**Background**

A maker of small brushed motors winds its armatures on old single-purpose machines, and people then hook and trim the leads by hand. It wants an automatic armature winding machine that one operator can feed. We expect to build 60 machines a year.

The first armature has:
- a core 55 mm across and 40 mm long, with 16 slots that open 2 mm wide
- a 10 mm shaft, which ends 80 mm from the core's middle on one side and 90 mm on the commutator side
- a commutator 26 mm across, 40 to 60 mm from the core's middle, with 16 hook tangs
- 16 coils of 25 turns

**Goals**

- Wind at least 120 armatures an hour.
- Hook every lead under its tang and trim the ends without handwork.
- Take enamelled wire of 0.35 to 0.6 mm from reels on the floor, with a pull that can be set from 8 to 20 N.
- Take other armatures, with cores up to 55 mm across and 40 mm long, by changing only the tooling that touches them.
- Factory cost of no more than €30,000.

**Constraints**

- Floor space, without the reels: 2.0 m wide and 1.4 m deep in work, with everything that stands out.
- Mass: no more than 700 kg.
- Supply: a 230 V, 16 A single-phase socket, no more than 2.5 kW, and shop air at 6 bar through G1/4.
- Duty: two shifts a day in a dry motor factory.
- Whatever carries the armature to and from the operator must push with less than 140 N and leave fingers 25 mm (ISO 13854).
- Any powered guard must keep to the 75 N and 4 J of ISO 14120.
- Fast-turning parts must stand still before a hand can reach them through an opened guard.
- Cut wire ends must not fall into the electrical equipment.

## Design

**Thirty seconds for 400 turns**

At 120 an hour, each armature has 30 s. It needs 16 × 25 = 400 turns. I estimate 19 s for loading, indexing, hooking and cutting, which leaves 11 s for winding.

A needle that carries the wire through the slots must travel about 50 mm to clear a 40 mm core. At 2000 turns a minute its peak acceleration is 0.025 × 209² = 1,100 m/s². At a more reasonable 500 a minute, even two needles take 24 s.

A flyer only turns, so 2000 rpm is practical. One flyer takes 12 s, and the cycle is at least 31 s. Two flyers wind opposite coils together in 6 s and halve the number of hooking steps, for a cycle of about 25 s. I choose two opposed flyers, with the armature between them and its shaft pointing front to back.

**Getting the wire to the flyer**

Each wire enters through the tail of a hollow spindle, so the motor cannot stand behind it. An in-line motor would also add its own 112 mm on each side and take the greatest width from 1.82 to 2.04 m. The motor therefore lies under the spindle and drives it by a toothed belt, 32:48, so 3000 rpm gives 2000.

At 24 N of wire pull and a flyer radius of 105 mm, the torque is at most 2.5 N m. The 750 W servo gives 3.4 N m continuously at the spindle. The spindle is 42CrMo4 with a 6 mm wire bore, in a pair of 7206 bearings in front and a 6206 behind. Hub and arm are aluminium 7075 to keep the inertia low. Two steel weights balance them in two planes.

**A form that stands still inside a turning wire**

A winding form on each side leads the wire into the slots. The wire sweeps all round it, so no fixed bracket can reach it. A form that was free on its bearings would be held by the core while the head is shut, but bearing drag would turn it once the head opens.

Two belts and a layshaft on the flyer solve this. The pulleys run 36:18 and back 18:36, so the form's speed is 1 − 2 × ½ = 0. The housing's front cap has slotted screw holes that let it turn about 12°. That is more than one 10° tooth, so the form can be set upright.

The forms are tool steel, hardened, polished and chromed where the enamel slides. They stand 0.2 mm from the core. Each head slides back 25 mm on two profile rails to let the armature out.

**Holding and turning the armature**

Two wires at 24 N on a 27.5 mm radius turn the armature with 1.3 N m. Disc springs close a collet with 1,090 N, for an estimated grip of 2.8 N m, and it stays shut without air. Opening it by 1.5 mm takes 1,420 N. At 6 bar a 50 mm cylinder pulls only 1,060 N; a 63 mm one pulls 1,750 N.

A ratchet with 16 stops would be cheap, but winding and hooking stand half a slot apart, and other armatures have other slot counts. A 400 W servo with 24:72 gears gives 3.6 N m at any angle.

**Hooking the leads**

Two shields cover the commutator during winding. To hook a lead, the outer one draws back 20 mm and opens two notches in the inner one. A guide on each form then swings into its notch behind the tang, and the wire slides down the guide and under the hook as the flyer turns on.

A cylinder on the form would need a hose through the wire's path. Instead, one bronze wedge rises from below and swings both guides by 24°. It is 92 mm wide and passes between the flyer tips with 2 mm a side.

Two grippers hold the start and finish leads. A blade shears them against a slot in the inner shield.

**Wire pull over two shifts**

Felts alone would wear, and their drag would drift with the wax on the wire. Here they steady the wire and add only about 6 N. A magnetic powder brake of 0.5 N m on a 29 mm radius adds up to 17 N, has no lining and follows its current. At full drag it takes 32 m × 17 N / 25 s = 22 W. A rubber tyre on its wheel grips the enamel. A sprung dancer arm takes up slack and shows a broken wire; a small cylinder shifts its spring between a low and a high range.

**Hands, fingers and flying wire**

A light curtain would not hold back a broken wire, so the front has two sliding polycarbonate shutters. At 3 bar their 16 mm cylinders close them with 60 N.

The loader brings the armature 250 mm out to the operator. Its 20 mm cylinder would push with 188 N at 6 bar, so it has its own regulator at 4 bar: 126 N. Buffers 35 mm long keep the sled away from its end plates.

At peak torque a flyer stops in 0.0055 kg m² × 209 rad/s / 10.2 N m = 0.11 s.

**Bed and frame**

Heads, indexer and loader must share one datum. A 40 mm steel bed carried only at its corners would weigh 294 kg and take the machine past 700 kg. A 20 mm plate weighs 147 kg and rests on eight pads on a frame of 60 × 60 mm tube. The pads are faced to one plane after welding. The rail grooves and the indexer's dowel holes are cut in one set-up.

**Making 60 a year**

This volume does not repay patterns or press tools.
- The frame is sawn and welded. Skins, doors and covers are laser-cut and, where they need it, folded, so each has one thickness and straight bends.
- Head walls and indexer plates are milled from plate, with the seats, pockets and grooves of each cut from one side.
- Spindles are turned, then ground on their seats, with reliefs at the shoulders for the wheel.
- The guard is sawn aluminium profile with routed panes.

Servos, drives, bearings, rails, belts, ceramic pulleys, valves and controls are bought. Thirteen straight moves use air cylinders, since thirteen more electric axes would not suit the cost aim.

**Order of assembly**

1. Weld the frame; fit feet, electrics and doors; bolt on the bed.
2. Fit the heads, built as units with spindle and flyer.
3. Fit the indexer, built on the bench, then the loader and the wedge's lift.
4. Add tensioners, guard with shutters, screen and buttons.
5. Finish the piping and wiring, begun in the cabinet and at the motors, pack the grommets with putty, then wind samples.

**Check against the brief**

- Output: to be tested. The estimate of 25 s gives 144 an hour.
- Hooking and trimming: to be tested. The guides stand only 0.5 mm behind the tangs, so setting is delicate.
- Wire and pull: to be tested. Brake and felts should give 6 to 23 N.
- Other armatures: to be tested. Forms, guides, collet, shields, nest and pusher change. The gripper hooks pass 30.2 mm from the axis, so a core over 60 mm would need them moved.
- Floor space: met, 1.69 × 1.24 m, and 1.82 m wide with the screen swung right out.
- Mass: met on an estimate of 600 kg; to be weighed.
- Supply: met at rated load, 2.2 kW of 2.5 kW at 230 V, but not shown for starts. At peak torque both flyers would reach 2 × 10.2 N m × 209 rad/s = 4.3 kW, so their ramps must be set to keep the whole machine under 2.5 kW, and the cycle reckoned with them. The collet release has 1,750 N for 1,420 N at 6 bar.
- Two shifts: to be tested. Felts, brake tyres, brake powder and blade are wearing parts. The life of disc springs, belts and bearings has still to be calculated.
- Loader: force met, 126 N. The finger gap is to be tested; I expect 27 mm with the buffers squeezed.
- Powered guards: force met, 60 N. The energy, about 0.1 J, is to be measured.
- Stopping before a hand arrives: not met. The guards are not locked. I allow 0.2 s for the stop and 0.26 s for a hand from a rear gate, which is a thin margin. Lid and shutters are nearer to the flyers, and leave a hand about 0.1 s or less. Before release, lid, gates and shutters need locks that open only when both flyers stand still, which will take a little time from each cycle.
- Wire ends: to be tested. Trays catch them and grommets line the cable holes, but the grommets are pierced wider than their hoses: each shutter's two 4 mm hoses leave most of a 12.5 mm hole open. Sealing putty therefore fills the cup, 20 mm deep, under each grommet. At the collars round the motor leads, a gap of 1 mm below the moving carriages would let a 0.6 mm wire through. The collars therefore end 0.2 mm below the carriages, closer than the thinnest wire of 0.35 mm; a feeler checks this when the heads are fitted. The seals are to be tried with loose wire ends.
- Cost: not costed. Cylinders, plate, tube and folded sheet serve it, but all parts and hours must be priced against the €30,000 before release.

Two weak spots lie outside these targets. The dancers' spring cylinders work outside the guard with up to 188 N. The brake wheels and their knobs turn there at about 1,750 rpm, as 32 m of wire passes in 6 s. Both must be covered before release. The model does not yet include the guard locks or these covers. The locks' type and mounts, and the signal that both flyers stand still, have still to be worked out, and so have a cover that leaves the spring free over the rod's 40 mm and one over the brake wheel that lets the wire run and opens for threading.

design.py (build123d, millimetres) builds the pieces and their assembly, and ends with product, the parts list, where each made piece names the folder of its shop programs. Its other words: bodies: what moves as one, the first standing still; joins: how the copies of a body hold; joints: a tree, each at 0 in the pose drawn; stops: copies that meet at the end of a range; loops: pins that close a linkage; couples: gears, screws, belts and cables; followers: pushed along until they touch; springs: their two ends; cables: drawn only; order: each copy with the way it comes from, and how far; show: about six seconds of the product at work; yearly: how many are made in a year; spec: the ratings, loads, sizes and flows of such a product; drives: what moves each axis; tools: tool points with their payload; harnesses: wires and cables with their ends, holds and runs, cut to length. Part 1 of 11:

FILE: design.py
"""Double-flyer armature winder: two flyer heads, an indexer with collet, shields, grippers and cutter, a loader, two tensioners, guard and cabinet."""
from collections import defaultdict
from contextlib import contextmanager
from functools import cache
from math import acos, atan2, cos, degrees, hypot, pi, radians, sin, sqrt, tan
from typing import NamedTuple

from build123d import *


# ---------------------------------------------------------------- Main sizes
WIDTH = 1250
DEPTH = 750
BED_TOP, BED_T = 800, 20
AXIS_Y, AXIS_Z = 210, 1080  # where the flyer axis crosses the rotor's
CENTRE_H = AXIS_Z - BED_TOP
EAVES_Z, ROOF_Z, SLOPE = 1280, 1535, 30
ROTOR_D, ROTOR_STACK, ROTOR_SLOTS, ROTOR_SHAFT = 55, 40, 16, 10
COMMUTATOR_Y, WIRE_D = (40, 60), 0.6  # behind the middle of the core
AIR_BAR, LOADER_BAR = 6, 4  # the loader runs outside the guard, and pushes with less than the 140 N that fingers bear
SHUTTER_BAR = 3  # a shutter closes with 60 N and 0.1 J; ISO 14120 allows a powered guard 75 N and 4 J

X, Y, Z = Vector(1, 0, 0), Vector(0, 1, 0), Vector(0, 0, 1)
ORIGIN, HERE, CUT = (0, 0, 0), Location(), Mode.SUBTRACT
SIDES = {"left": -1, "right": 1}
PITCH = {3: 0.5, 4: 0.7, 5: 0.8, 6: 1, 8: 1.25, 10: 1.5, 12: 1.75, 16: 2}
TAP_DRILL = {3: 2.5, 4: 3.3, 5: 4.2, 6: 5, 8: 6.8, 10: 8.5, 12: 10.2, 16: 14}
CLEARANCE = {3: 3.4, 4: 4.5, 5: 5.5, 6: 6.6, 8: 9, 10: 11}
COUNTERBORE = {3: 6.5, 4: 8, 5: 10, 6: 11, 8: 14, 10: 18}
PRESS, RACE_FIT, SLIP, RUNNING = 0.04, 0.01, 0.02, 0.05  # on the diameter; bearings sit on k5 to m5 and in H7
LEAD_IN, RELIEF_W, NOSE_NUT_ROOM, SHIM_T = 0.5, 2, 7, 1
CAP_GAP = 0.4  # under the flange of a bearing cap, so that its screws clamp the outer rings
G18, G14 = (9.73, 0.907), (13.16, 1.337)  # pipe threads: major diameter, pitch

S235, DC01, C45, CRMO, O1 = "mild steel S235", "steel DC01", "steel C45", "alloy steel 42CrMo4", "tool steel O1"
AL6061, AL6063, AL7075, SS304, SHAFTING = "aluminium 6061-T6", "aluminium 6063-T6", "aluminium 7075-T6", "stainless steel 304", "hardened shaft steel"
WHITE, GREEN, GREY, BLACK, BLACKED = "#e8efea paint", "#35926c paint", "#414e48 paint", "black paint", "blackened steel"
ANODISED, POLISHED = "#1c1c1e anodised aluminium", "polished aluminium"


# ---------------------------------------------------------------- Places
def facing(at, way, across=None):
    """The place at a point whose Z points along way."""
    way = Vector(way).normalized()
    across = Vector(across) if across is not None else (Y if abs(way.X) > 0.9 else X)
    return Plane(origin=at, x_dir=across - way * across.dot(way), z_dir=way).location


def spot(frame, point):
    return (frame * Pos(Vector(point))).position


def heading(frame, way):
    return spot(frame, way) - frame.position


def listed(vector):
    return [round(v, 5) + 0.0 for v in Vector(vector)]


def both(size):
    return (-size, size)


def corners(a, b):
    return [(u, v) for u in both(a) for v in both(b)]


def diagonal(a, b):
    return [(-a, -b), (a, b)]


def circle(d, count, start=45):
    return [(d / 2 * cos(radians(start + 360 * k / count)), d / 2 * sin(radians(start + 360 * k / count))) for k in range(count)]


# ---------------------------------------------------------------- Features, for use inside BuildPart
def block(x, y, z, mode=Mode.ADD):
    """A box between two limits on each axis."""
    with Locations(tuple(sum(span) / 2 for span in (x, y, z))):
        Box(*(abs(b - a) for a, b in (x, y, z)), mode=mode)


def bosses(d, places, way, length, mode=Mode.ADD):
    with Locations(*[facing(at, way) for at in places]):
        Cylinder(d / 2, length, align=(Align.CENTER, Align.CENTER, Align.MIN), mode=mode)


def holes(d, places, way, depth):
    bosses(d, places, way, depth, CUT)


def tapped(size, places, way, depth):
    """Coarse threads, with the tap drill three pitches deeper."""
    holes(size, places, way, depth)
    holes(TAP_DRILL[size], places, way, depth + 3 * PITCH[size])


def outline(points):
    """A face through (u, v) or (u, v, corner radius)."""
    flat = [p[:2] for p in points]
    area = sum(a[0] * b[1] - a[1] * b[0] for a, b in zip(flat, flat[1:] + flat[:1]))
    with BuildSketch() as sketch:
        Polygon(*(flat if area > 0 else flat[::-1]), align=None)
        for u, v, r in (p for p in points if len(p) > 2 and p[2]):
            fillet(sketch.vertices().sort_by_distance((u, v, 0))[0], r)
    return sketch.sketch


def oblong(u, v, r=0):
    return [(u[0], v[0], r), (u[1], v[0], r), (u[1], v[1], r), (u[0], v[1], r)]


def prism(shape, axis, span, mode=Mode.ADD):
    """An outline or sketch drawn along an axis. Its coordinates are (y, z) for "X", (x, z) for "Y" and (x, y) for "Z"."""
    plane = {"X": Plane.YZ.offset(min(span)), "Y": Plane.XZ.offset(-max(span)), "Z": Plane.XY.offset(min(span))}[axis]
    extrude(plane * (outline(shape) if isinstance(shape, list) else shape), amount=abs(span[1] - span[0]), dir=plane.z_dir, mode=mode)


def slots(length, width, places, angle=0):
    with BuildSketch() as sketch:
        with Locations(*places):
            SlotOverall(length, width, rotation=angle)
    return sketch.sketch


def turned(points, mode=Mode.ADD, seat=HERE, arc=360):
    """An outline of (radius, z) turned about the seat's Z."""
    revolve(seat * (Plane.XZ * outline(points)), Axis(seat.position, heading(seat, Z)), arc, mode=mode)


def stepped(steps, bore=0, start=0, mode=Mode.ADD, seat=HERE):
    """A shaft or sleeve along Z from start: (diameter, z at which it ends), in turn."""
    points, z = [(bore / 2, start)], start
    for d, end in steps:
        points += [(d / 2, z), (d / 2, end)]
        z = end
    turned(points + [(bore / 2, z)], mode, seat)


def bore(d, places, way, depth, lead=LEAD_IN):
    """Seats with a lead-in at the mouth."""
    for at in places:
        turned([(0, 0), (d / 2 + lead, 0), (d / 2, lead), (d / 2, depth), (0, depth)], CUT, facing(at, way))


class Step(NamedTuple):
    """A length of a shaft. A relief has no chamfer."""
    d: float
    end: float
    chamfer: float = LEAD_IN


def chamfered(steps, inside=0, start=0):
    """A shaft or sleeve as for stepped, with a chamfer at each end and on each shoulder."""
    steps, points, z = [Step(*step) for step in steps], [(inside / 2, start)], start
    for k, step in enumerate(steps):
        near, far = (step.chamfer * (step.d - next((other.d for other in side if other.chamfer), 0) > 2 * step.chamfer) for side in (steps[:k][::-1], steps[k + 1:]))
        points += [(step.d / 2 - near, z), (step.d / 2, z + near), (step.d / 2, step.end - far), (step.d / 2 - far, step.end)]
        z = step.end
    turned(list(dict.fromkeys(points + [(inside / 2, z)])))


def journal(d, shoulder, end=None):
    """The steps of a ground seat and its relief: up to a shoulder, or from it to end."""
    return [(d, shoulder - RELIEF_W), (round(d) - 0.6, shoulder, 0)] if end is None else [(round(d) - 0.6, shoulder + RELIEF_W, 0), (d, end)]


def stud(d, shoulder, end=None, pitch=None):
    """The steps of an outside thread and its relief of two pitches: up to a shoulder, or from it to end."""
    pitch = pitch or PITCH[d]
    neck, lead = round(d - 1.5 * pitch, 1), round(0.7 * pitch, 1)
    return [(d, shoulder - 2 * pitch, lead), (neck, shoulder, 0)] if end is None else [(neck, shoulder + 2 * pitch, 0), (d, end, lead)]


def spanner_flats(across, span, d=0):
    reach = max(across, d)
    for side in both(1):
        block((side * across / 2, side * reach), both(reach), span, CUT)


def bent(points, t, r):
    """The section of sheet t thick along a middle line, with inside radius r."""
    line = [Vector(*p) for p in points]
    ways = [(b - a).normalized() for a, b in zip(line, line[1:])]
    faces = {1: [], -1: []}
    for at, before, after in zip(line, ways[:1] + ways, ways + ways[-1:]):
        mitre, turn = Z.cross(before + after) / (1 + before.dot(after)), before.cross(after).Z
        for side, face in faces.items():
            corner = at + mitre * (side * t / 2)
            face.append((corner.X, corner.Y, 0 if abs(turn) < 1e-6 else r if turn * side > 0 else r + t))
    return faces[1] + faces[-1][::-1]


def pan(w, h, depth, t):
    """A sheet on z = 0 with four flanges folded up, and open corners."""
    for axis, a, b in (("Y", w, h), ("X", h, w)):
        edge = (a - t) / 2
        prism(bent([(-edge, depth), (-edge, t / 2), (edge, t / 2), (edge, depth)], t, t), axis, both(b / 2 - 2 * t))


def box_tube(w, h, wall, length):
    prism(oblong(both(w / 2), both(h / 2), 1.5 * wall), "Z", (0, length))
    prism(oblong(both(w / 2 - wall), both(h / 2 - wall), 0.5 * wall), "Z", (0, length), CUT)


def keyseat(d, z):
    """The seat of an 8 x 7 key on the +y side of a shaft along Z, to DIN 6885."""
    prism(slots(KEY_L, KEY_W, [(0, z)], 90), "Y", (d / 2 - KEY_SUNK, d / 2), CUT)


def sun_keyseat(z):
    prism(slots(SUN_KEY_L, SUN_KEY_W, [(0, z)], 90), "Y", (SUN_BORE / 2 - SUN_KEY_SUNK, SUN_BORE / 2), CUT)


def keyway_size(d):
    """Width and depth in a hub, to DIN 6885."""
    return (8, 3.3) if d > 22 else (6, 2.8) if d > 17 else (5, 2.3)


def keyway(d, span):
    """The keyway on the +y side of a bore along Z."""
    width, deep = keyway_size(d)
    block(both(width / 2), (0, d / 2 + deep), span, CUT)


class Bolts(NamedTuple):
    """Like screws. They point along way from places on the outer face, sink into it by sink, and meet their thread after grip."""
    size: int
    length: int
    places: list
    way: Vector
    grip: float = 0
    sink: float = 0
    head: str = "Cap"

    def moved(self, frame):
        return self._replace(places=[spot(frame, at) for at in self.places], way=heading(frame, self.way))

    def below(self, depth):
        return [Vector(at) + self.way * depth for at in self.places]


class Coil(NamedTuple):
    wire: float
    outer: float
    active_coils: float
    free_length: float
    fitted_length: float
    ends: str


def countersink(size):
    return [(size / 2, -0.62 * size), (1.12 * size, 0), (0, 0)]


def clear(*sets, seat=HERE):
    """Clearance holes and counterbores, in a piece that lies at seat."""
    for bolts in (b.moved(seat.inverse()) for b in sets):
        holes(CLEARANCE[bolts.size], bolts.places, bolts.way, bolts.grip)
        if bolts.sink:
            holes(COUNTERBORE[bolts.size], bolts.places, bolts.way, bolts.sink)
        for at in bolts.places if bolts.head == "Countersunk" else ():
            turned([(0, -0.62 * bolts.size), *countersink(bolts.size)], CUT, facing(at, -bolts.way))


def tap(*sets, seat=HERE, through=0):
    """Tapped holes, two pitches past the screws' tips or through a wall, in a piece that lies at seat."""
    for bolts in (b.moved(seat.inverse()) for b in sets):
        if through:
            holes(bolts.size, bolts.below(bolts.grip), bolts.way, through)
        else:
            tapped(bolts.size, bolts.below(bolts.grip), bolts.way, bolts.sink + bolts.length - bolts.grip + 2 * PITCH[bolts.size])


def dowels(places, way, grip):
    """Pins that are driven along way through a piece grip thick, until half of each stands in the next."""
    return Bolts(DOWEL_D, DOWEL_L, places, way, grip, grip - DOWEL_L / 2)


def ream(*sets, seat=HERE):
    """Dowel holes H7, in either of the two pieces: through the first, and blind in the second."""
    for pins in (b.moved(seat.inverse()) for b in sets):
        holes(pins.size, pins.places, pins.way, pins.sink + pins.length + 1)
        holes(pins.size - 0.2, pins.places, pins.way, pins.sink + pins.length + 3)


def thrust(bore, rod, bar=AIR_BAR):
    return round(0.1 * bar * pi / 4 * (bore**2 - rod**2))


def thread(d, start, end, male=False, pitch=None):
    return {"male": male, "d": d, "pitch": pitch or PITCH[d], "from": listed(start), "to": listed(end)}


# ---------------------------------------------------------------- Parts list and fitting
PIECES, SHAPES, FITTINGS = {}, {}, {}
PLACES, BODIES = defaultdict(list), defaultdict(list, frame=[])
ORDER, JOINS, JOINTS, STOPS, DRIVES, COUPLES, FOLLOWERS, LOOPS, SPRINGS, CABLES = ([] for _ in range(10))


def enter(name, entry, maker, *sizes):
    PIECES[name], SHAPES[name] = entry, (maker, sizes)
    return maker


def title(maker):
    return maker.__name__.removeprefix("make_").replace("_", " ").capitalize()


def made(material, finish, **more):
    """Enters the piece of a make_ function in the parts list, under that function's name."""
    return lambda maker: enter(title(maker), {"folder": maker.__name__.removeprefix("make_"), "material": material, "finish": finish, **more}, cache(maker))


def sold(article, material, finish, grams, **more):
    return {"bought": article, "material": material, "finish": finish, "grams": grams, **more}


def bought(*data, **more):
    return lambda maker: enter(title(maker), sold(*data, **more), cache(maker))


def join(kind, copies, *others):
    JOINS.extend([copy, other, kind] for copy in ([copies] if isinstance(copies, str) else copies) for other in others)


class Station(NamedTuple):
    """A module's frame, and the body that takes what is fitted there. Each call adds its step to the order of assembly."""
    frame: Location = HERE
    body: str = "frame"

    def at(self, seat):
        return Station(self.frame * seat, self.body)

    def on(self, body):
        return Station(self.frame, body)

    def point(self, at):
        return listed(spot(self.frame, at))

    def way(self, way):
        return listed(heading(self.frame, way))

    def place(self, name, seat=HERE):
        PLACES[name].append(self.frame * seat)
        BODIES[self.body].append(f"{name}-{len(PLACES[name])}")
        return BODIES[self.body][-1]

    def step(self, copies, way, travel=60, then=(), **more):
        """The copies come from way; then lists further moves, from there outward."""
        move = {"path": [self.way(leg) for leg in (way * travel, *then)]} if then else {"from": self.way(way), "travel": travel}
        ORDER.append({"put": copies, **move, **more})
        return copies[0] if len(copies) == 1 else copies

    def put(self, name, *seats, way=Z, **move):
        return self.step([self.place(name, seat) for seat in seats or [HERE]], way, **move)

    def unit(self, names, seat=HERE, moving=None, out=0, way=Z, **move):
        """The parts of one bought unit. The last belongs to the body moving, and stands out along Z."""
        copies = [self.place(name, seat) for name in names[:-1]]
        return self.step(copies + [self.on(moving or self.body).place(names[-1], seat * Pos(0, 0, out))], way, **move)

    def lay(self, name, seat=HERE, how="wound"):
        ORDER.append({"put": [self.place(name, seat)], "in_place": how})
        return ORDER[-1]["put"][0]

    def bolt(self, bolts, **move):
        standard, maker = SCREWS[bolts.head]
        size = f"M{bolts.size}x{bolts.length}"
        enter(name := f"{bolts.head} screw {size}", {"bought": f"{standard} {size}", "finish": BLACKED}, maker, bolts.size, bolts.length)
        return self.put(name, *[facing(at, -bolts.way) for at in bolts.below(bolts.sink)], way=-bolts.way, **{"travel": bolts.sink + bolts.length + 1, **move})

    def dowel(self, pins, *copies):
        seats = [facing(at, pins.way) for at in pins.below(pins.sink)]
        join("press", self.put(f"Dowel {pins.size}x{pins.length}", *seats, way=-pins.way, travel=pins.sink + pins.length + 1), *copies)

    def slot_nuts(self, bolts, along, **move):
        """Hammer nuts under the screws, dropped into a slot that runs along, and turned a quarter."""
        for at in bolts.below(bolts.grip):
            turn = {"at": self.point(at), "axis": self.way(bolts.way), "angle": -90}
            self.put(f"Slot nut M{bolts.size}", facing(at + bolts.way * SLOT_LIP, -bolts.way, along), way=-bolts.way, travel=9, turn=turn, **move)

    def press_nuts(self, bolts, sheet_t, sheet, **move):
        """Pressed into a sheet from behind."""
        join("press", self.put("Press nut", *[facing(at, bolts.way) for at in bolts.below(bolts.grip + sheet_t)], way=bolts.way, **move), sheet)

    def mount(self, name, bolts, along, way=None, **move):
        """A piece screwed to a profile's slot."""
        self.slot_nuts(bolts, along)
        copy = self.put(name, way=-bolts.way if way is None else way)
        self.bolt(bolts, **move)
        return copy

    def bearing(self, number, seat, shaft, **move):
        return self.unit([f"Bearing {number} outer", f"Bearing {number} inner"], seat, shaft, **move)

    def cylinder(self, size, seat, moving, out=0, **move):
        return self.unit([f"{size.name} cylinder", f"{size.name} piston rod"], seat * size.origin, moving, out, **move)

    def locked_cylinder(self, size, seat, moving, out, way):
        """A round cylinder that is screwed in until its ports point right, and locked by the nut on its nose."""
        with self.aside(f"{moving} cylinder", way):
            pair = self.cylinder(size, seat, moving, out)
            self.at(seat).put(f"Nose nut M{size.nose}", Pos(0, 0, NOSE_NUT_ROOM - NOSE_NUTS[size.nose][1]), travel=80)
        return pair

    def flow_valves(self, size, seat, axis, *out):
        """The valves in an axis's cylinder, swivelled so that their hoses leave along out, in the machine's frame: one way for both, or one each."""
        name, ports = "Flow valve M5" if size.port == 5 else "Flow valve G18", self.at(seat)
        _, body_d, hose = SHAPES[name][1]
        seats = [facing(ports.point(at), ports.way(Y), way) for at, way in zip(size.ports, (out[0], out[-1]))]
        copies = MACHINE.put(name, *seats, way=Vector(ports.way(Y)), travel=10)
        FITTINGS[axis] = hose, (1.6 * body_d, 0, 0.8 * body_d), copies

    def reed_switches(self, size, seat, barrel, out, stations):
        """Sensors on the side out of a cylinder, at stations behind its front face."""
        grooved = isinstance(size, Compact)
        name, rise = ("Groove sensor", size.square / 2 - 0.3) if grooved else (f"Clip sensor {size.bore}", 0)
        for z in stations:
            join("clamp" if grooved else "snap", self.at(seat * facing(out * rise - Z * z, out, Z)).put(name, travel=20), barrel)

    def joint(self, name, kind, at, axis, limits=None, **more):
        """The joint on this body that moves the body of its name."""
        JOINTS.append({"name": name, "type": kind, "on": self.body, "moves": name, "at": self.point(at), "axis": self.way(axis), **({"range": list(limits)} if limits else {}), **more})

    def air_axis(self, name, size, pair, at, axis, speed, bar=AIR_BAR, spare=0, pistons=1, **more):
        """A slide that a cylinder drives through its stroke less spare: rated by its rod side, peak by its full side."""
        self.joint(name, "slide", at, axis, (0, size.stroke - spare), **more)
        DRIVES.append({"joint": name, "by": pair, "rated": pistons * thrust(size.bore, size.rod, bar), "peak": pistons * thrust(size.bore, 0, bar), "speed": speed, "brake": False})

    @contextmanager
    def aside(self, name, way=Z, **move):
        """What is fitted inside is built on the bench, and comes as one."""
        first = len(ORDER)
        yield
        ORDER[first:] = [{"group": name, "steps": ORDER[first:]}]
        self.step([f"@{name}"], way, **move)


MACHINE = Station()

# ---------------------------------------------------------------- Standard parts
CAP_HEAD = {3: (5.5, 2.5), 4: (7, 3), 5: (8.5, 4), 6: (10, 5), 8: (13, 6), 10: (16, 8)}  # across, key
BUTTON_HEAD = {3: (5.7, 2), 4: (7.6, 2.5), 5: (9.5, 3), 6: (10.5, 4), 8: (14, 5)}
KEY_W, KEY_H, KEY_L, KEY_SUNK = 8, 7, 22, 4
SUN_KEY_W, SUN_KEY_L, SUN_KEY_SUNK = 4, 8, 2.5
SHOULDER_D, SHOULDER_L, LONG_SHOULDER_L = 6, 5, 8
NOSE_NUTS = {16: (22, 6), 22: (27, 8)}  # across flats, high
DOWEL_D, DOWEL_L, LOCK_NUT_H, RACE_FLANGE = 6, 20, 10.7, (25, 1.5)
BEARINGS = {"608": (8, 22, 7), "6003": (17, 35, 10), "6006": (30, 55, 13), "6206": (30, 62, 16), "7206": (30, 62, 16)}


def hexagon(flats, span, mode=Mode.ADD):
    prism(circle(flats / cos(pi / 6), 6, 0), "Z", span, mode)


PRESS_NUT_HOLE, EARTH_FACE, LEAD_BUSH_D, LEAD_BUSH_L = 6.5, 3, 8, 13


@bought("push-in cable bush for an 8 hole, bore 6", "PA6", "black plastic", 0.4)
def make_lead_bush():
    with BuildPart() as bush:
        chamfered([(LEAD_BUSH_D + 0.2, LEAD_BUSH_L / 2)], 6, -LEAD_BUSH_L / 2)
    return bush.part


@bought("press-in nut M5 for 2 mm sheet, knurled", "steel", "zinc steel", 1.3, threads=[thread(5, Z * -1.8, Z * 4)])
def make_press_nut():
    with BuildPart() as nut:
        hexagon(8, (0, 4))
        bosses(PRESS_NUT_HOLE + 0.2, [ORIGIN], -Z, 1.8)
        holes(5, [Z * 4], -Z, 6)
    return nut.part


@bought("earth weld stud M6 with flange, washer and nut", "steel", "zinc steel", 9)
def make_earth_stud():
    with BuildPart() as earth:
        stepped([(14, EARTH_FACE), (6, EARTH_FACE + 1), (12, EARTH_FACE + 2.5), (6, 14)])
        hexagon(10, (EARTH_FACE + 2.5, EARTH_FACE + 7.5))
    return earth.part


@cache
def make_cap_screw(size, length):
    across, key = CAP_HEAD[size]
    with BuildPart() as screw:
        stepped([(size, 0), (across, size)], start=-length)
        hexagon(key, (0.45 * size, size), CUT)
    return screw.part


@cache
def make_button_screw(size, length):
    (across, key), high = BUTTON_HEAD[size], 0.55 * size
    with BuildPart() as screw:
        turned([(0, -length), (size / 2, -length), (size / 2, 0), (across / 2, 0), (across / 2, 0.2 * high), (0.39 * across, 0.65 * high), (0.23 * across, high), (0, high)])
        hexagon(key, (0.35 * high, high), CUT)
    return screw.part


@cache
def make_countersunk_screw(size, length):
    with BuildPart() as screw:
        turned([(0, -length), (size / 2, -length), *countersink(size)])
        hexagon(BUTTON_HEAD[size][1], (-0.4 * size, 0), CUT)
    return screw.part


@cache
def make_set_screw(size, length):
    with BuildPart() as screw:
        turned([(0, -length), (0.38 * size, -length), (size / 2, 0.12 * size - length), (size / 2, 0), (0, 0)])
        hexagon(size / 2, (-0.45 * size, 0), CUT)
    return screw.part


@cache
def make_nut(size, flats, high):
    with BuildPart() as nut:
        hexagon(flats, (0, high))
        holes(size, [ORIGIN], Z, high)
    return nut.part


@cache
def make_ring(d, bore, length):
    with BuildPart() as ring:
        stepped([(d, length)], bore)
    return ring.part


@cache
def make_bearing_ring(seat, track, wide):
    balls = [(track / 2, 0.7 * wide), (track / 2 + 0.08 * wide, 0.7 * wide), (track / 2 + 0.08 * wide, 0.3 * wide), (track / 2, 0.3 * wide)]
    with BuildPart() as ring:
        turned([(seat / 2, 0), (seat / 2, wide), (track / 2, wide), *balls, (track / 2, 0)])
    return ring.part


@cache
def make_flanged_ring(seat, track, wide):
    with BuildPart() as ring:
        add(make_bearing_ring(seat, track, wide))
        stepped([RACE_FLANGE], seat - 1)
    return ring.part


@cache
def make_pivot_screw(length):
    with BuildPart() as screw:
        stepped([(5, 0), (SHOULDER_D - RUNNING, length), (10, length + 4.5)], start=-6)
        hexagon(3, (length + 2, length + 4.5), CUT)
    return screw.part


for name, length, grams in (("Pivot screw", SHOULDER_L, 4), ("Long pivot screw", LONG_SHOULDER_L, 5)):
    enter(name, sold(f"shoulder screw 6 x {length}, M5", CRMO, BLACKED, grams, threads=[thread(5, ORIGIN, (0, 0, -6), True)]), make_pivot_screw, length)


@bought("parallel key DIN 6885 A 8 x 7 x 22", C45, "steel", 9)
def make_key():
    with BuildPart() as key:
        prism(slots(KEY_L, KEY_W, [(0, 0)], 90), "Y", (-KEY_SUNK, KEY_H - KEY_SUNK))
    return key.part


@bought("parallel key DIN 6885 A 4 x 4 x 8", C45, "steel", 1)
def make_sun_key():
    with BuildPart() as key:
        prism(slots(SUN_KEY_L, SUN_KEY_W, [(0, 0)], 90), "Y", (-SUN_KEY_SUNK, SUN_KEY_W - SUN_KEY_SUNK))
    return key.part


@bought("slotted lock nut GUK M30 x 1.5, with nylon ring", C45, "steel", 60, threads=[thread(30, ORIGIN, Z * LOCK_NUT_H, pitch=1.5)])
def make_lock_nut():
    with BuildPart() as nut:
        turned([(15, 0), (19, 0), (22.5, 2), (22.5, 7), (20, 7), (20, LOCK_NUT_H), (15, LOCK_NUT_H)])
        with PolarLocations(22.5, 4):
            Box(4, 5, 14, mode=CUT)
    return nut.part


@bought("flanged alumina eyelet 6 x 3", "alumina", "#8a3a58 plastic", 1)
def make_eyelet():
    with BuildPart() as eyelet:
        turned([(2, -8), (2.95, -8), (2.95, 0), (4.5, 0), (4.5, 2), (2.8, 2), (1.5, 0), (1.5, -7)])
    return eyelet.part


SCREWS = {"Countersunk": ("ISO10642", make_countersunk_screw), "Cap": ("ISO4762", make_cap_screw), "Button": ("ISO7380", make_button_screw), "Set": ("ISO4026", make_set_screw)}
enter("Thin nut M6", {"bought": "ISO4035 M6"}, make_nut, 6, 10, 3.2)
enter("Thin nut M8", {"bought": "ISO4035 M8"}, make_nut, 8, 13, 4)
enter("Nut M16", {"bought": "ISO4032 M16", "finish": BLACKED}, make_nut, 16, 24, 14.8)
for size, (flats, high) in NOSE_NUTS.items():
    enter(f"Nose nut M{size}", sold(f"mounting nut M{size} x 1.5 for a round cylinder", "steel", "zinc steel", 2 * high - 2, threads=[thread(size, ORIGIN, Z * high, pitch=1.5)]), make_nut, size, flats, high)
for d, length in ((4, 12), (DOWEL_D, DOWEL_L)):
    enter(f"Dowel {d}x{length}", {"bought": f"ISO2338 {d}x{length}"}, make_ring, d, 0, length)
SPECIAL_BEARINGS = {"7206": ("angular contact ball bearing 7206, 30 x 62 x 16", 200), "608": ("flanged ball bearing F608, 8 x 22 x 7", 14)}  # article, grams
for number, (inside, outside, wide) in BEARINGS.items():
    track, (article, grams) = round(inside + 0.32 * (outside - inside), 1), SPECIAL_BEARINGS.get(number, (None, 0))
    for ring, share, sizes in (("inner", 0.35, (inside, track, wide)), ("outer", 0.65, (outside, round(track + 0.1, 1), wide))):
        entry = sold(article, "bearing steel 100Cr6", "steel", round(share * grams)) if article else {"bought": f"BEARING {number}"}
        enter(f"Bearing {number} {ring}", entry, make_flanged_ring if (number, ring) == ("608", "outer") else make_bearing_ring, *sizes)


# ---------------------------------------------------------------- Cylinders, motors, rails and belts
class Compact(NamedTuple):
    """A compact cylinder to ISO 21287. On its seat the front face lies on z = 0, the rod points along +z, the ports face +y."""
    name: str
    bore: int
    stroke: int
    square: float
    dead: float  # the body's length without the stroke
    grid: float
    screw: int
    rod: int
    flats: int
    proud: float
    rod_thread: int
    rod_tap: int
    port: float
    port_deep: float
    cap_l: float
    adjuster: bool = False

    @property
    def length(self):
        return self.dead + self.stroke

    @property
    def origin(self):
        return Pos(0, 0, -self.length) * Rot(0, 0, 180)

    @property
    def ports(self):
        return [(0, self.square / 2, z) for z in (-self.cap_l / 2, self.cap_l / 2 - self.length)]

    def bolts(self, length, grip, sink=0):
        """Two screws across a diagonal hold a bore up to 40."""
        return Bolts(self.screw, length, [(x, y, grip) for x, y in (corners if self.bore > 40 else diagonal)(self.grid / 2, self.grid / 2)], -Z, grip, sink)


class Round(NamedTuple):
    """A round cylinder to ISO 6432. The shoulder of its nose lies on z = 0, the rod points along +z, the ports face +y."""
    name: str
    bore: int
    stroke: int
    cap_d: float = 20
    cap_l: float = 12
    dead: float = 51
    nose: int = 16
    nose_l: float = 17
    rod: int = 6
    proud: float = 22
    thread_l: float = 16
    port: float = 5
    port_deep: float = 4.5
    options: str = ""

    @property
    def origin(self):
        return HERE

    @property
    def ports(self):
        return [(0, self.cap_d / 2 - 1, z) for z in (-self.cap_l / 2, self.cap_l / 2 - self.dead - self.stroke)]


HEAD_CYLINDER = Compact("Head", 40, 25, 54.5, 45, 38, 6, 12, 10, 7, 8, 14, G18[0], 7.5, 16.4)
CUTTER_CYLINDER = HEAD_CYLINDER._replace(name="Cutter", adjuster=True)
RELEASE_CYLINDER = Compact("Release", 63, 5, 75.5, 49, 56.5, 8, 16, 13, 8, 10, 16, G18[0], 7.5, 16.4)
TENSION_CYLINDER = Compact("Tension", 20, 40, 35.5, 37, 22, 5, 10, 9, 6, 6, 12, 5, 4.5, 12)
SHUTTER_CYLINDER, SHIELD_CYLINDER, GRIPPER_CYLINDER = Round("Shutter", 16, 200), Round("Shield", 16, 20), Round("Gripper", 16, 50)
LOADER_CYLINDER = Round("Loader", 20, 250, 27, 16, 59, 22, 20, 8, 47, 20, G18[0], 7.5, ", adjustable cushions at both ends, rod 23 longer")
NIPPLE_L = 4


@cache
def make_compact_body(size):
    half, barrel, fixing = size.square / 2, (size.cap_l, size.length - size.cap_l), corners(size.grid / 2, size.grid / 2)
    with BuildPart() as body:
        for side, span in ((half, (0, barrel[0])), (half - 0.3, barrel), (half, (barrel[1], size.length))):
            prism(oblong(both(side), both(side), 0.2 * half), "Z", span)
        with BuildSketch() as grooves:  # for the sensors
            with PolarLocations(half - 1, 3, 0, 270):
                Rectangle(3, 5.2)
            with PolarLocations(half - 3.4, 3, 0, 270):
                Rectangle(2.2, 6.4)
        prism(grooves.sketch, "Z", barrel, CUT)
        holes(0.85 * size.screw, fixing, Z, size.length)
        holes(size.screw, [(*at, z) for at in fixing for z in (0, size.length - 2 * size.screw)], Z, 2 * size.screw)
        holes(size.port, [spot(size.origin.inverse(), at) for at in size.ports], Y, size.port_deep)
        holes(9, [ORIGIN], Z, 2)
        stepped([(size.rod + 0.2, size.length - 1), (size.rod + 4, size.length)], start=size.cap_l, mode=CUT)
        if size.adjuster:
            stepped([(16, 10), (35, 27), (31, 29), (35, 45), (28, 50), (16, 54)], seat=facing(ORIGIN, -Z))
    return body.part


@cache
def make_compact_rod(size):
    top = size.length + size.proud
    with BuildPart() as rod:
        stepped([(size.rod, top)], start=size.cap_l + 0.5)
        chamfer(rod.edges().group_by(Axis.Z)[-1], 0.5)
        for side in both(1):
            block((side * size.flats / 2, side * size.rod), both(size.rod), (size.length + 1, top), CUT)
        holes(size.rod_thread, [Z * top], -Z, size.rod_tap)
    return rod.part


@cache
def make_round_body(size):
    back = -size.dead - size.stroke
    with BuildPart() as body:
        stepped([(size.nose, back), (size.cap_d, back + size.cap_l), (size.bore + 1.3, -size.cap_l), (size.cap_d, 0), (size.nose, size.nose_l)], start=back - size.nose_l)
        for _, y, z in size.ports:
            block(both(size.cap_d / 2), (y, y + 2), (z - size.cap_l / 2, z + size.cap_l / 2), CUT)
        holes(size.port, size.ports, -Y, size.port_deep)
        holes(size.rod, [(-size.nose, 0, back - size.nose_l / 2)], X, 2 * size.nose)  # pivot eye
        holes(size.rod + 0.1, [(0, 0, size.nose_l)], -Z, size.nose_l + size.stroke + 25)
    return body.part


@cache
def make_round_rod(size):
    with BuildPart() as rod:
        stepped([(size.rod, size.proud + size.thread_l)], start=-size.stroke - 25)
    return rod.part


@cache
def make_flow_valve(port, body_d, hose):
    """A one-way flow control elbow: its seat lies on z = 0, and the hose leaves along +x."""
    with BuildPart() as valve:
        stepped([(port, 0), (body_d, 1.5 * body_d), (0.4 * body_d, 1.9 * body_d), (0.75 * body_d, 2.2 * body_d)], start=-NIPPLE_L)
        bosses(hose + 4, [(0, 0, 0.8 * body_d)], X, 1.6 * body_d)
        holes(hose, [(1.6 * body_d, 0, 0.8 * body_d)], -X, 1.6 * body_d)
        holes(0.4 * port, [(0, 0, -NIPPLE_L)], Z, NIPPLE_L + 0.8 * body_d)
    return valve.part


def port_threads(size):
    return [thread(size.port, *[spot(size.origin.inverse(), Vector(at) - Y * deep) for deep in (0, size.port_deep)], pitch=PITCH.get(size.port, G18[1])) for at in size.ports]


for size, grams, rod_grams in ((HEAD_CYLINDER, 391, 52), (CUTTER_CYLINDER, 560, 52), (RELEASE_CYLINDER, 690, 62), (TENSION_CYLINDER, 175, 42)):
    article = f"compact air cylinder {size.bore} x {size.stroke}, inside thread M{size.rod_thread}" + ", stroke adjuster" * size.adjuster
    fixing = [thread(size.screw, (*at, z), (*at, z + way * 2 * size.screw)) for at in corners(size.grid / 2, size.grid / 2) for z, way in ((0, 1), (size.length, -1))]
    tip = Z * (size.length + size.proud)
    enter(f"{size.name} cylinder", sold(article, "aluminium", "aluminium", grams, threads=fixing + port_threads(size)), make_compact_body, size)
    enter(f"{size.name} piston rod", sold(article, SS304, "chrome", rod_grams, threads=[thread(size.rod_thread, tip, tip - Z * size.rod_tap)]), make_compact_rod, size)
for size, grams, rod_grams in ((SHUTTER_CYLINDER, 125, 58), (SHIELD_CYLINDER, 65, 16), (GRIPPER_CYLINDER, 78, 25), (LOADER_CYLINDER, 250, 125)):
    article = f"round air cylinder {size.bore} x {size.stroke}, magnetic piston{size.options}"
    enter(f"{size.name} cylinder", sold(article, SS304, "aluminium", grams, threads=[thread(size.nose, ORIGIN, Z * size.nose_l, True, 1.5), *port_threads(size)]), make_round_body, size)
    enter(f"{size.name} piston rod", sold(article, SS304, "chrome", rod_grams, threads=[thread(size.rod, Z * size.proud, Z * (size.proud + size.thread_l), True)]), make_round_rod, size)
enter("Flow valve M5", sold("one-way flow control elbow M5, push-in 4", "brass and PBT", "light grey plastic", 6, threads=[thread(5, ORIGIN, Z * -NIPPLE_L, True)]), make_flow_valve, 5, 9, 4)
enter("Flow valve G18", sold("one-way flow control elbow G1/8, push-in 6", "brass and PBT", "light grey plastic", 18, threads=[thread(G18[0], ORIGIN, Z * -NIPPLE_L, True, G18[1])]), make_flow_valve, G18[0], 14, 6)


@bought("magnetic cylinder sensor with T-groove clamp and M8 plug, 24 V", "PA6", "dark grey plastic", 7)
def make_cylinder_sensor():
    with BuildPart() as sensor:
        block(both(8), both(2.6), (-4.2, 0))
        block(both(8), both(7), (0, 14))
        stepped([(10, 22), (8, 30)], start=14)
    return sensor.part


@bought("magnetic cylinder sensor with T-groove clamp, short, 24 V, with 2.5 m lead", "PA6", "black plastic", 4)
def make_groove_sensor():
    with BuildPart() as sensor:
        block(both(8), both(2.6), (-4.2, 3))
    return sensor.part


@cache
def make_clip_sensor(barrel):
    """Its clip springs over a barrel along x."""
    with BuildPart() as sensor:
        bosses(barrel + 3, [X * -4], X, 8)
        block(both(8), both(3), (0, barrel / 2 + 7))
        holes(barrel, [X * -8], X, 16)
        block(both(4), both(0.4 * barrel), (-barrel, 0), CUT)
    return sensor.part


for size in (SHIELD_CYLINDER, LOADER_CYLINDER):
    enter(f"Clip sensor {size.bore}", sold(f"magnetic cylinder sensor with clip for bore {size.bore}, 24 V, with 2.5 m lead", "PA6", "black plastic", 5), make_clip_sensor, size.bore + 1.3)


@cache
def make_barrel_sensor(d, flats, ahead, behind):
    """A threaded sensor that looks along +z; its lock nut bears on z = 0."""
    with BuildPart() as sensor:
        stepped([(d - 2, 3 - behind), (d, ahead)], start=-behind)
        hexagon(flats, (-4, 0))
    return sensor.part


for name, article, grams, sizes in (("Dancer sensor", "inductive sensor M8, short, flush, 2 mm on all metals, PNP 24 V, with 2 m lead", 12, (8, 13, 5.8, 24)),
                                    ("Loader sensor", "diffuse photoelectric sensor M8, range 50 mm, PNP 24 V, with 2 m lead", 16, (8, 13, 15, 20)),
                                    ("Slot sensor", "laser sensor M12, background suppression to 200 mm, PNP 24 V, with 2 m lead", 30, (12, 17, 25, 25))):
    enter(name, sold(article, SS304, BLACKED, grams, threads=[thread(sizes[0], ORIGIN, Z * sizes[2], True, 1)]), make_barrel_sensor, *sizes)


class Servo(NamedTuple):
    """A servo motor. Its flange lies on z = 0, the shaft points along +z, lead boxes and key face +y."""
    name: str
    watts: int
    square: int
    circle: int
    screw: int
    spigot: int
    flange: float
    shaft: int
    shaft_l: int
    key: int
    length: int
    torque: float
    grams: int

    @property
    def bolts(self):
        return Bolts(self.screw, 16, [(x, y, -self.flange) for x, y in circle(self.circle, 4)], Z, self.flange)

    @property
    def lead_boxes(self):
        """For power and for the encoder."""
        return [Vector(0, self.square / 2, z) for z in (-0.55 * self.length, 12 - self.length)]

    def drive(self, joint, pair, ratio):
        DRIVES.append({"joint": joint, "by": pair, "rated": round(0.95 * self.torque * ratio, 1), "peak": round(2.85 * self.torque * ratio, 1), "speed": 18000 / ratio, "brake": False})


FLYER_MOTOR = Servo("Flyer", 750, 80, 90, 6, 70, 8, 19, 35, 6, 112, 2.39, 2900)
INDEX_MOTOR = Servo("Index", 400, 60, 70, 5, 50, 7.5, 14, 30, 5, 100, 1.27, 1300)


@cache
def make_servo_case(size):
    half = size.square / 2
    with BuildPart() as case:
        prism(oblong(both(half), both(half), 6), "Z", (20 - size.length, 0))
        block(both(half - 2), both(half - 2), (-size.length, 20 - size.length))  # encoder cover
        with Locations((0, 0, -size.flange)), GridLocations(size.square, size.square, 2, 2):
            Box(0.37 * size.square, 0.37 * size.square, size.length, align=(Align.CENTER, Align.CENTER, Align.MAX), mode=CUT)
        bosses(size.spigot, [ORIGIN], Z, 3)
        with Locations(*size.lead_boxes):
            Box(0.3 * size.square, 0.3 * size.square, 15)
        clear(size.bolts)
        holes(size.shaft + 0.2, [(0, 0, 3)], -Z, 0.8 * size.length)
    return case.part


@cache
def make_servo_shaft(size):
    with BuildPart() as shaft:
        stepped([(size.shaft, size.shaft_l)], start=-0.75 * size.length)
        block(both(size.key / 2), (0, size.shaft / 2 + 0.4 * size.key), (0.28 * size.shaft_l, 0.88 * size.shaft_l))
    return shaft.part


for size in (FLYER_MOTOR, INDEX_MOTOR):
    article = f"AC servo motor {size.square} flange, {size.watts / 1000} kW, 3000 rpm" + ", high-inertia rotor of 2.9 kg cm2, mechanical multi-turn absolute encoder" * (size == FLYER_MOTOR)
    enter(f"{size.name} motor", sold(article, "aluminium and steel", BLACK, round(0.87 * size.grams)), make_servo_case, size)
    enter(f"{size.name} motor shaft", sold(article, C45, "steel", round(0.13 * size.grams)), make_servo_shaft, size)


class Rail(NamedTuple):
    """A profile rail along x on z = 0, and its block."""
    name: str
    length: int
    wide: int
    high: float
    pitch: int
    screw: int
    sink: float
    top: int
    gap: float
    block_w: int
    block_l: float
    grid: tuple
    nipple: bool = False
    kind: str = "standard"

    def bolts(self, length):
        count = int((self.length - 14) // self.pitch) + 1
        return Bolts(self.screw, length, [((k - (count - 1) / 2) * self.pitch, 0, self.high) for k in range(count)], -Z, self.high, self.sink)

    def block_bolts(self, length, grip, sink=0):
        return Bolts(self.screw, length, [(x, y, self.top + grip) for x, y in corners(self.grid[0] / 2, self.grid[1] / 2)], -Z, grip, sink)

    def section(self, play=0):
        w, waist, h = self.wide / 2 + play, 0.38 * self.wide + play, self.high
        half = [(w, 0), (w, 0.45 * h), (waist, 0.58 * h), (waist, 0.68 * h), (w, 0.8 * h), (w, h + play)]
        return half + [(-y, z) for y, z in half[::-1]]


HEAD_RAIL = Rail("Head", 280, 20, 17.5, 60, 5, 8.5, 30, 4.6, 44, 77.5, (36, 32), True)  # rail 20, square block 20
CUTTER_RAIL = Rail("Cutter", 100, 15, 10, 40, 3, 4.5, 16, 4, 32, 59, (25, 25), kind="long")  # mini rail 15, mini block 15 long: it is rated for 58 N m, and a stalled blade tilts it with 31


@cache
def make_rail(size):
    with BuildPart() as rail:
        prism(size.section(), "X", both(size.length / 2))
        clear(size.bolts(0))
    return rail.part


@cache
def make_rail_block(size):
    with BuildPart() as carriage:
        block(both(0.33 * size.block_l), both(size.block_w / 2), (size.gap, size.top))
        block(both(size.block_l / 2), both(size.block_w / 2 - 0.5), (size.gap, size.top - 1))  # end caps with wipers
        prism(size.section(RUNNING), "X", both(size.block_l / 2), CUT)
        holes(size.screw, size.block_bolts(0, 0).places, -Z, size.screw + 1)
        if size.nipple:
            stepped([(8, 4), (4.5, 7), (6.5, 11)], seat=facing((size.block_l / 2, 0, size.top - 6), X))  # grease nipple M6
    return carriage.part


for size, rail_grams, block_grams in ((HEAD_RAIL, 620, 300), (CUTTER_RAIL, 105, 90)):
    fixing = [thread(size.screw, at, Vector(at) - Z * (size.screw + 1)) for at in size.block_bolts(0, 0).places]
    enter(f"{size.name} rail", sold(f"profile rail {size.wide}, {size.length} long", "bearing steel 100Cr6", "ground steel", rail_grams), make_rail, size)
    enter(f"{size.name} rail block", sold(f"ball carriage for profile rail {size.wide}, {size.kind}", "bearing steel 100Cr6", "ground steel", block_grams, threads=fixing), make_rail_block, size)

BELT_PITCH, BELT_LAND, BELT_BACK, BELT_TOOTH, TOOTH_SUNK, PULLEY_RIM = 5, 0.57, 1.17, 3, 1.1, 1.5  # HTD 5M, from the pitch line


def pitch_r(teeth):
    return BELT_PITCH * teeth / 2 / pi


def toothed_pulley(teeth, belt_w, phase=0, flanged=True):
    """A 5M pulley about Z, with the belt's middle on z = 0."""
    d, half = 2 * (pitch_r(teeth) - BELT_LAND), belt_w / 2 + 0.5 + (0 if flanged else PULLEY_RIM)
    stepped([(d, half)], start=-half)
    if flanged:
        bosses(d + 5, [Z * half, Z * (-half - PULLEY_RIM)], Z, PULLEY_RIM)
    holes(BELT_TOOTH + 0.2, [(x, y, -half) for x, y in circle(2 * (pitch_r(teeth) - TOOTH_SUNK), teeth, phase)], Z, 2 * half)


def belt_loop(teeth, other_teeth, centres, belt_w):
    """A belt round a pulley on the origin and one on +x."""
    lean = (pitch_r(teeth) - pitch_r(other_teeth)) / centres

    def loop(grow):
        a, b, rise = pitch_r(teeth) + grow, pitch_r(other_teeth) + grow, sqrt(1 - lean**2)
        near, far = [(a * lean, y) for y in both(a * rise)], [(centres + b * lean, y) for y in both(b * rise)]
        return Wire([Edge.make_tangent_arc((-a, 0), -Y, near[0]), Edge.make_line(near[0], far[0]), Edge.make_three_point_arc(far[0], (centres + b, 0), far[1]),
                     Edge.make_line(far[1], near[1]), Edge.make_tangent_arc(near[1], (-rise, lean), (-a, 0))])

    line = loop(0)
    count = round(line.length / BELT_PITCH)
    prism(Face(loop(BELT_BACK), [loop(-BELT_LAND)]), "Z", both(belt_w / 2))
    bosses(BELT_TOOTH, [line @ (k / count) + Z.cross(line % (k / count)) * TOOTH_SUNK - Z * belt_w / 2 for k in range(count)], Z, belt_w)


# ---------------------------------------------------------------- Cabinet
SKIN_T, SKIN_RETURN = 2, 60
CABINET_Z = (100, BED_TOP - BED_T)
TUBE, TUBE_WALL, MULLION_WALL, PAD_T, VENT_D = 60, 4, 2, 12, 4  # each closed tube has a vent for welding
TAPPED_WALL = 6  # of the front rail, which takes M6 screws
FRAME_TOP = CABINET_Z[1] - PAD_T
LEG_X, LEG_Y = (WIDTH - TUBE) / 2 - SKIN_T, (DEPTH - TUBE) / 2 - SKIN_T
BEARER_X = 286  # cross rails under the heads
RAIL_Z = (CABINET_Z[0] + TUBE / 2, FRAME_TOP - TUBE / 2)
FLOOR_Z, CLEAR_H = CABINET_Z[0] + TUBE, FRAME_TOP - CABINET_Z[0] - 2 * TUBE
SKIN_H = CABINET_Z[1] - CABINET_Z[0] - 1
MULLION_W, MULLION_T = 100, 20
LUG = (30, 16, 10)
OPENING_X, OPENING_Z = (MULLION_W / 2, 524), (FLOOR_Z + LUG[2], FLOOR_Z + CLEAR_H - LUG[2])
DOOR_GAP, DOOR_T, DOOR_DEEP, DOOR_SWING = 3, 1.5, SKIN_T + MULLION_T, 110
DOOR_W, DOOR_H = OPENING_X[1] - OPENING_X[0] - 2 * DOOR_GAP, OPENING_Z[1] - OPENING_Z[0] - 2 * DOOR_GAP
DOOR_PIVOT, LOCK_X = (DOOR_W / 2 - 10, 9), 41 - DOOR_W / 2
LOCK_BARREL = (0, -18, 0)
FOOT_PLATE, FOOT_PLATE_AT = (190, 100, 10), (518, DEPTH / 2 - 53)
FOOT_AT, CASTOR_X, CASTOR_H, CASTOR_WHEEL = (66, 18), -45, 86, 63
CASTOR_STEM = (12, 9.5)
FAN_AT, FAN_CUT, SWITCH_AT, AIR_UNIT_AT, GLAND_AT = (200, 300), 124, (230, 640), (60, 520), (-120, 215)  # on the side skins
GUN_HOOK_AT, CORD_HOOK_AT, GROMMET_AT, GROMMET_D = (-275, 750), (-255, 243), (75, 690), 26
CABINET = MACHINE.at(Pos(0, DEPTH / 2, 0))

BED_BOLTS = Bolts(10, 20, [(x, y, BED_TOP) for reach in (LEG_X, BEARER_X) for x, y in corners(reach, LEG_Y)], -Z, BED_T, 11)
LOCK_BOLTS = Bolts(4, 5, [(0, y, DOOR_T) for y in both(38)], -Z, DOOR_T, head="Button")
CAM_BOLT = Bolts(5, 10, [(0, 0, 3)], -Z, 3, head="Button")
SWITCH_BOLTS = Bolts(4, 12, [(x, y, 5) for x, y in diagonal(18, 18)], -Z, 5 + SKIN_T, head="Button")
AIR_UNIT_BOLTS = Bolts(5, 10, [(0, y, 3) for y in both(30)], -Z, 3, head="Button")


def wall_seat(at, side=1):
    """On the outside of a side skin, with Y up."""
    return facing((side * WIDTH / 2, *at), X * side, Y * side)


@made(S235, WHITE)
def make_frame_leg():
    with BuildPart() as leg:
        box_tube(TUBE, TUBE, TUBE_WALL, FRAME_TOP - CABINET_Z[0])
    return leg.part


@made(S235, WHITE)
def make_long_rail(wall=TUBE_WALL):
    with BuildPart() as rail:
        box_tube(TUBE, TUBE, wall, 2 * LEG_X - TUBE)
        holes(VENT_D, [Z * (LEG_X - TUBE / 2 - MULLION_W)], -Y, TUBE)
    return rail.part


@made(S235, WHITE)
def make_front_rail():
    with BuildPart() as rail:
        add(make_long_rail(TAPPED_WALL))
        tap(TRAY_BOLTS, *[BUTTON_FOOT_BOLT.moved(at) for at in (STOP_SEAT, START_SEAT)], seat=CABINET.frame * long_rail_seat(-LEG_Y, RAIL_Z[1]), through=SKIN_T + TAPPED_WALL + 1)
    return rail.part


def long_rail_seat(y, z):
    return facing((TUBE / 2 - LEG_X, y, z), X)


@made(S235, WHITE)
def make_cross_rail():
    with BuildPart() as rail:
        box_tube(TUBE, TUBE, TUBE_WALL, 2 * LEG_Y - TUBE)
        holes(VENT_D, [Z * 2 * TUBE], Y, TUBE)
    return rail.part


@made(S235, WHITE)
def make_mullion():
    with BuildPart() as mullion:
        box_tube(MULLION_W, MULLION_T, MULLION_WALL, CLEAR_H)
        holes(VENT_D, [Z * TUBE], Y, MULLION_T)
    return mullion.part


@made(S235, WHITE)
def make_door_stop():
    with BuildPart() as stop:
        block(both(MULLION_W / 2 + 15), (0, 4), both(15))
    return stop.part


@made(S235, WHITE)
def make_bed_pad():
    with BuildPart() as pad:
        block(both(TUBE / 2 - 2), both(TUBE / 2 - 2), (0, PAD_T))
        holes(BED_BOLTS.size, [ORIGIN], Z, PAD_T)
    return pad.part


@made(S235, WHITE, threads=[thread(d, *[(*at, z) for z in both(FOOT_PLATE[2] / 2)]) for d, at in ((16, FOOT_AT), (CASTOR_STEM[0], (CASTOR_X, 0)))])
def make_foot_plate():
    with BuildPart() as plate:
        Box(*FOOT_PLATE)
        holes(16, [(*FOOT_AT, -FOOT_PLATE[2] / 2)], Z, FOOT_PLATE[2])  # foot M16
        holes(CASTOR_STEM[0], [(CASTOR_X, 0, -FOOT_PLATE[2] / 2)], Z, FOOT_PLATE[2])
    return plate.part


@made(S235, WHITE)
def make_weld_lug():
    with BuildPart() as lug:
        block(both(LUG[0] / 2), (SKIN_T - DOOR_PIVOT[1], SKIN_T - DOOR_PIVOT[1] + LUG[1]), (0, LUG[2]))
        holes(5, [ORIGIN], Z, LUG[2])
    return lug.part


@made(DC01, WHITE)
def make_rear_skin():
    edge = (WIDTH - SKIN_T) / 2
    with BuildPart() as skin:
        prism(bent([(-edge, SKIN_RETURN), (-edge, SKIN_T / 2), (edge, SKIN_T / 2), (edge, SKIN_RETURN)], SKIN_T, SKIN_T), "Z", (0, SKIN_H))
        for side in both(1):
            block([side * x for x in OPENING_X], (0, SKIN_T), [z - CABINET_Z[0] for z in OPENING_Z], CUT)
    return skin.part


@made(DC01, WHITE)
def make_front_skin():
    seat = Pos(0, 0, CABINET_Z[0])
    with BuildPart() as skin:
        add(make_rear_skin())
        clear(TRAY_BOLTS._replace(grip=TRAY_BOLTS.grip + SKIN_T), seat=seat)
        clear(*[BUTTON_FOOT_BOLT.moved(at) for at in (STOP_SEAT, START_SEAT)], seat=seat)
        holes(BOX_LEAD_D, [spot(seat.inverse() * at, BOX_LEAD) for at in (STOP_SEAT, START_SEAT)], Y, BOX_LEAD.Z + SKIN_T)
    return skin.part

@made(DC01, WHITE)
def make_left_skin():
    with BuildPart() as skin:
        block(both(SKIN_T / 2), both(DEPTH / 2 - SKIN_RETURN), (0, SKIN_H))
        with Locations((0, FAN_AT[0], FAN_AT[1] - CABINET_Z[0])):
            Box(SKIN_T, FAN_CUT, FAN_CUT, mode=CUT)
        holes(GROMMET_D, [(-SKIN_T, GROMMET_AT[0], GROMMET_AT[1] - CABINET_Z[0])], X, 2 * SKIN_T)
    return skin.part


@bought("open grommet for a 26 hole in 2 mm sheet, bore 20", "rubber EPDM", "black rubber", 4)
def make_side_grommet():
    with BuildPart() as grommet:
        stepped([(GROMMET_D + 3, -SKIN_T), (GROMMET_D, 0), (GROMMET_D + 6, 3)], GROMMET_D - 6, -SKIN_T - 2)
    return grommet.part


def side_skin_seat(side):
    return Pos(side * (WIDTH - SKIN_T) / 2, 0, CABINET_Z[0])


@made(DC01, WHITE)
def make_right_skin():
    seat = side_skin_seat(1)
    with BuildPart() as skin:
        add(make_left_skin())
        for d, at in ((10, SWITCH_AT), (20.2, GLAND_AT), (14, (AIR_UNIT_AT[0] + AIR_BRANCH[0], AIR_UNIT_AT[1]))):
            holes(d, [(seat.inverse() * wall_seat(at)).position], -X, SKIN_T)
        clear(SWITCH_BOLTS.moved(wall_seat(SWITCH_AT)), seat=seat)
        holes(PRESS_NUT_HOLE, AIR_UNIT_BOLTS.moved(seat.inverse() * wall_seat(AIR_UNIT_AT)).below(AIR_UNIT_BOLTS.grip), -X, SKIN_T)
    return skin.part


@made(DC01, WHITE)
def make_floor_sheet():
    with BuildPart() as floor:
        block(both(LEG_X), both(LEG_Y - TUBE / 2 - 1), (0, SKIN_T))
    return floor.part


CABLE_TRAY_SEAT, CABLE_TRAY_X, CABLE_TRAY = Pos(0, 296, FRAME_TOP - TUBE - 18), (-380, 500), (84, 18, 1.5)
LANES, LANE_PITCH, TIE_PITCH = 8, 8, 100


@made(DC01, WHITE)
def make_cable_tray():
    wide, high, t = CABLE_TRAY
    edge = (wide - t) / 2
    with BuildPart() as tray:
        prism(bent([(-edge, high), (-edge, t / 2), (edge, t / 2), (edge, high)], t, t), "X", CABLE_TRAY_X)
        block((CABLE_TRAY_X[0], 40), (wide / 2 - 3 * t, wide), (0, high), CUT)  # open toward the control panel
        prism(slots(12, 3, [(x, (k - LANES / 2) * LANE_PITCH) for x in range(-250, CABLE_TRAY_X[1], TIE_PITCH) for k in range(LANES + 1)]), "Z", (0, t), CUT)
    return tray.part


@made(DC01, WHITE)
def make_cabinet_door():
    with BuildPart() as door:
        pan(DOOR_W, DOOR_H, DOOR_DEEP, DOOR_T)
        holes(SHOULDER_D + 0.2, [(DOOR_PIVOT[0], -DOOR_H / 2, DOOR_PIVOT[1])], Y, DOOR_H)
        block((LOCK_X - 11.2, LOCK_X + 11.2), both(31.2), (0, DOOR_T), CUT)
        clear(LOCK_BOLTS.moved(Pos(LOCK_X, 0, 0)))
    return door.part


enter("Door washer", sold("nylon spacer 12 x 6.2 x 3", "PA6", "white plastic", 0.3), make_ring, 12, 6.2, DOOR_GAP)
LOCK = "flush cabinet lock 28 x 88, quarter turn"


@bought(LOCK, "zinc", "#6f7268 paint", 90, threads=[thread(4, at, at - Z * 4) for at in LOCK_BOLTS.below(DOOR_T)])
def make_lock_case():
    with BuildPart() as case:
        prism(oblong(both(14), both(44), 3), "Z", (-5, 0))
        block(both(11), both(31), (0, 16))
        prism(oblong(both(9), (-4, 32), 2), "Z", (-5, -3.5), CUT)
        holes(16.1, [Vector(LOCK_BARREL) - Z * 5], Z, 21)
        tap(LOCK_BOLTS, through=4)
    return case.part


@bought(LOCK, "zinc", BLACKED, 25, threads=[thread(5, Vector(LOCK_BARREL) + Z * (DOOR_DEEP + 3), Vector(LOCK_BARREL) + Z * (DOOR_DEEP - 9))])
def make_lock_barrel():
    with BuildPart() as barrel:
        with Locations(LOCK_BARREL):
            bosses(16, [(0, 0, -6)], Z, DOOR_DEEP + 6.2)
            block(both(4), both(4), (DOOR_DEEP, DOOR_DEEP + 3))
            block(both(0.8), both(4), (-6, 2), CUT)
            holes(5, [(0, 0, DOOR_DEEP + 3)], -Z, 12)
    return barrel.part


@made(S235, "zinc steel")
def make_lock_cam():
    with BuildPart() as cam:
        prism(oblong((-10, 60), both(10), 5), "Z", (0, 3))
        block(both(4.1), both(4.1), (0, 3), CUT)
    return cam.part


@bought("levelling foot M16 x 100, base 80", "steel and PA6", "black plastic", 330, threads=[thread(16, Z * 42, Z * 135, True)])
def make_levelling_foot():
    with BuildPart() as foot:
        turned([(0, 0), (40, 0), (40, 8, 3), (14, 24), (8, 24), (8, 135), (0, 135)])
        hexagon(19, (28, 42))
    return foot.part


CASTOR = "low swivel castor 63, stem M12, 200 kg"
CASTOR_AXLE = Vector(-14, 0, CASTOR_WHEEL / 2 - CASTOR_H)
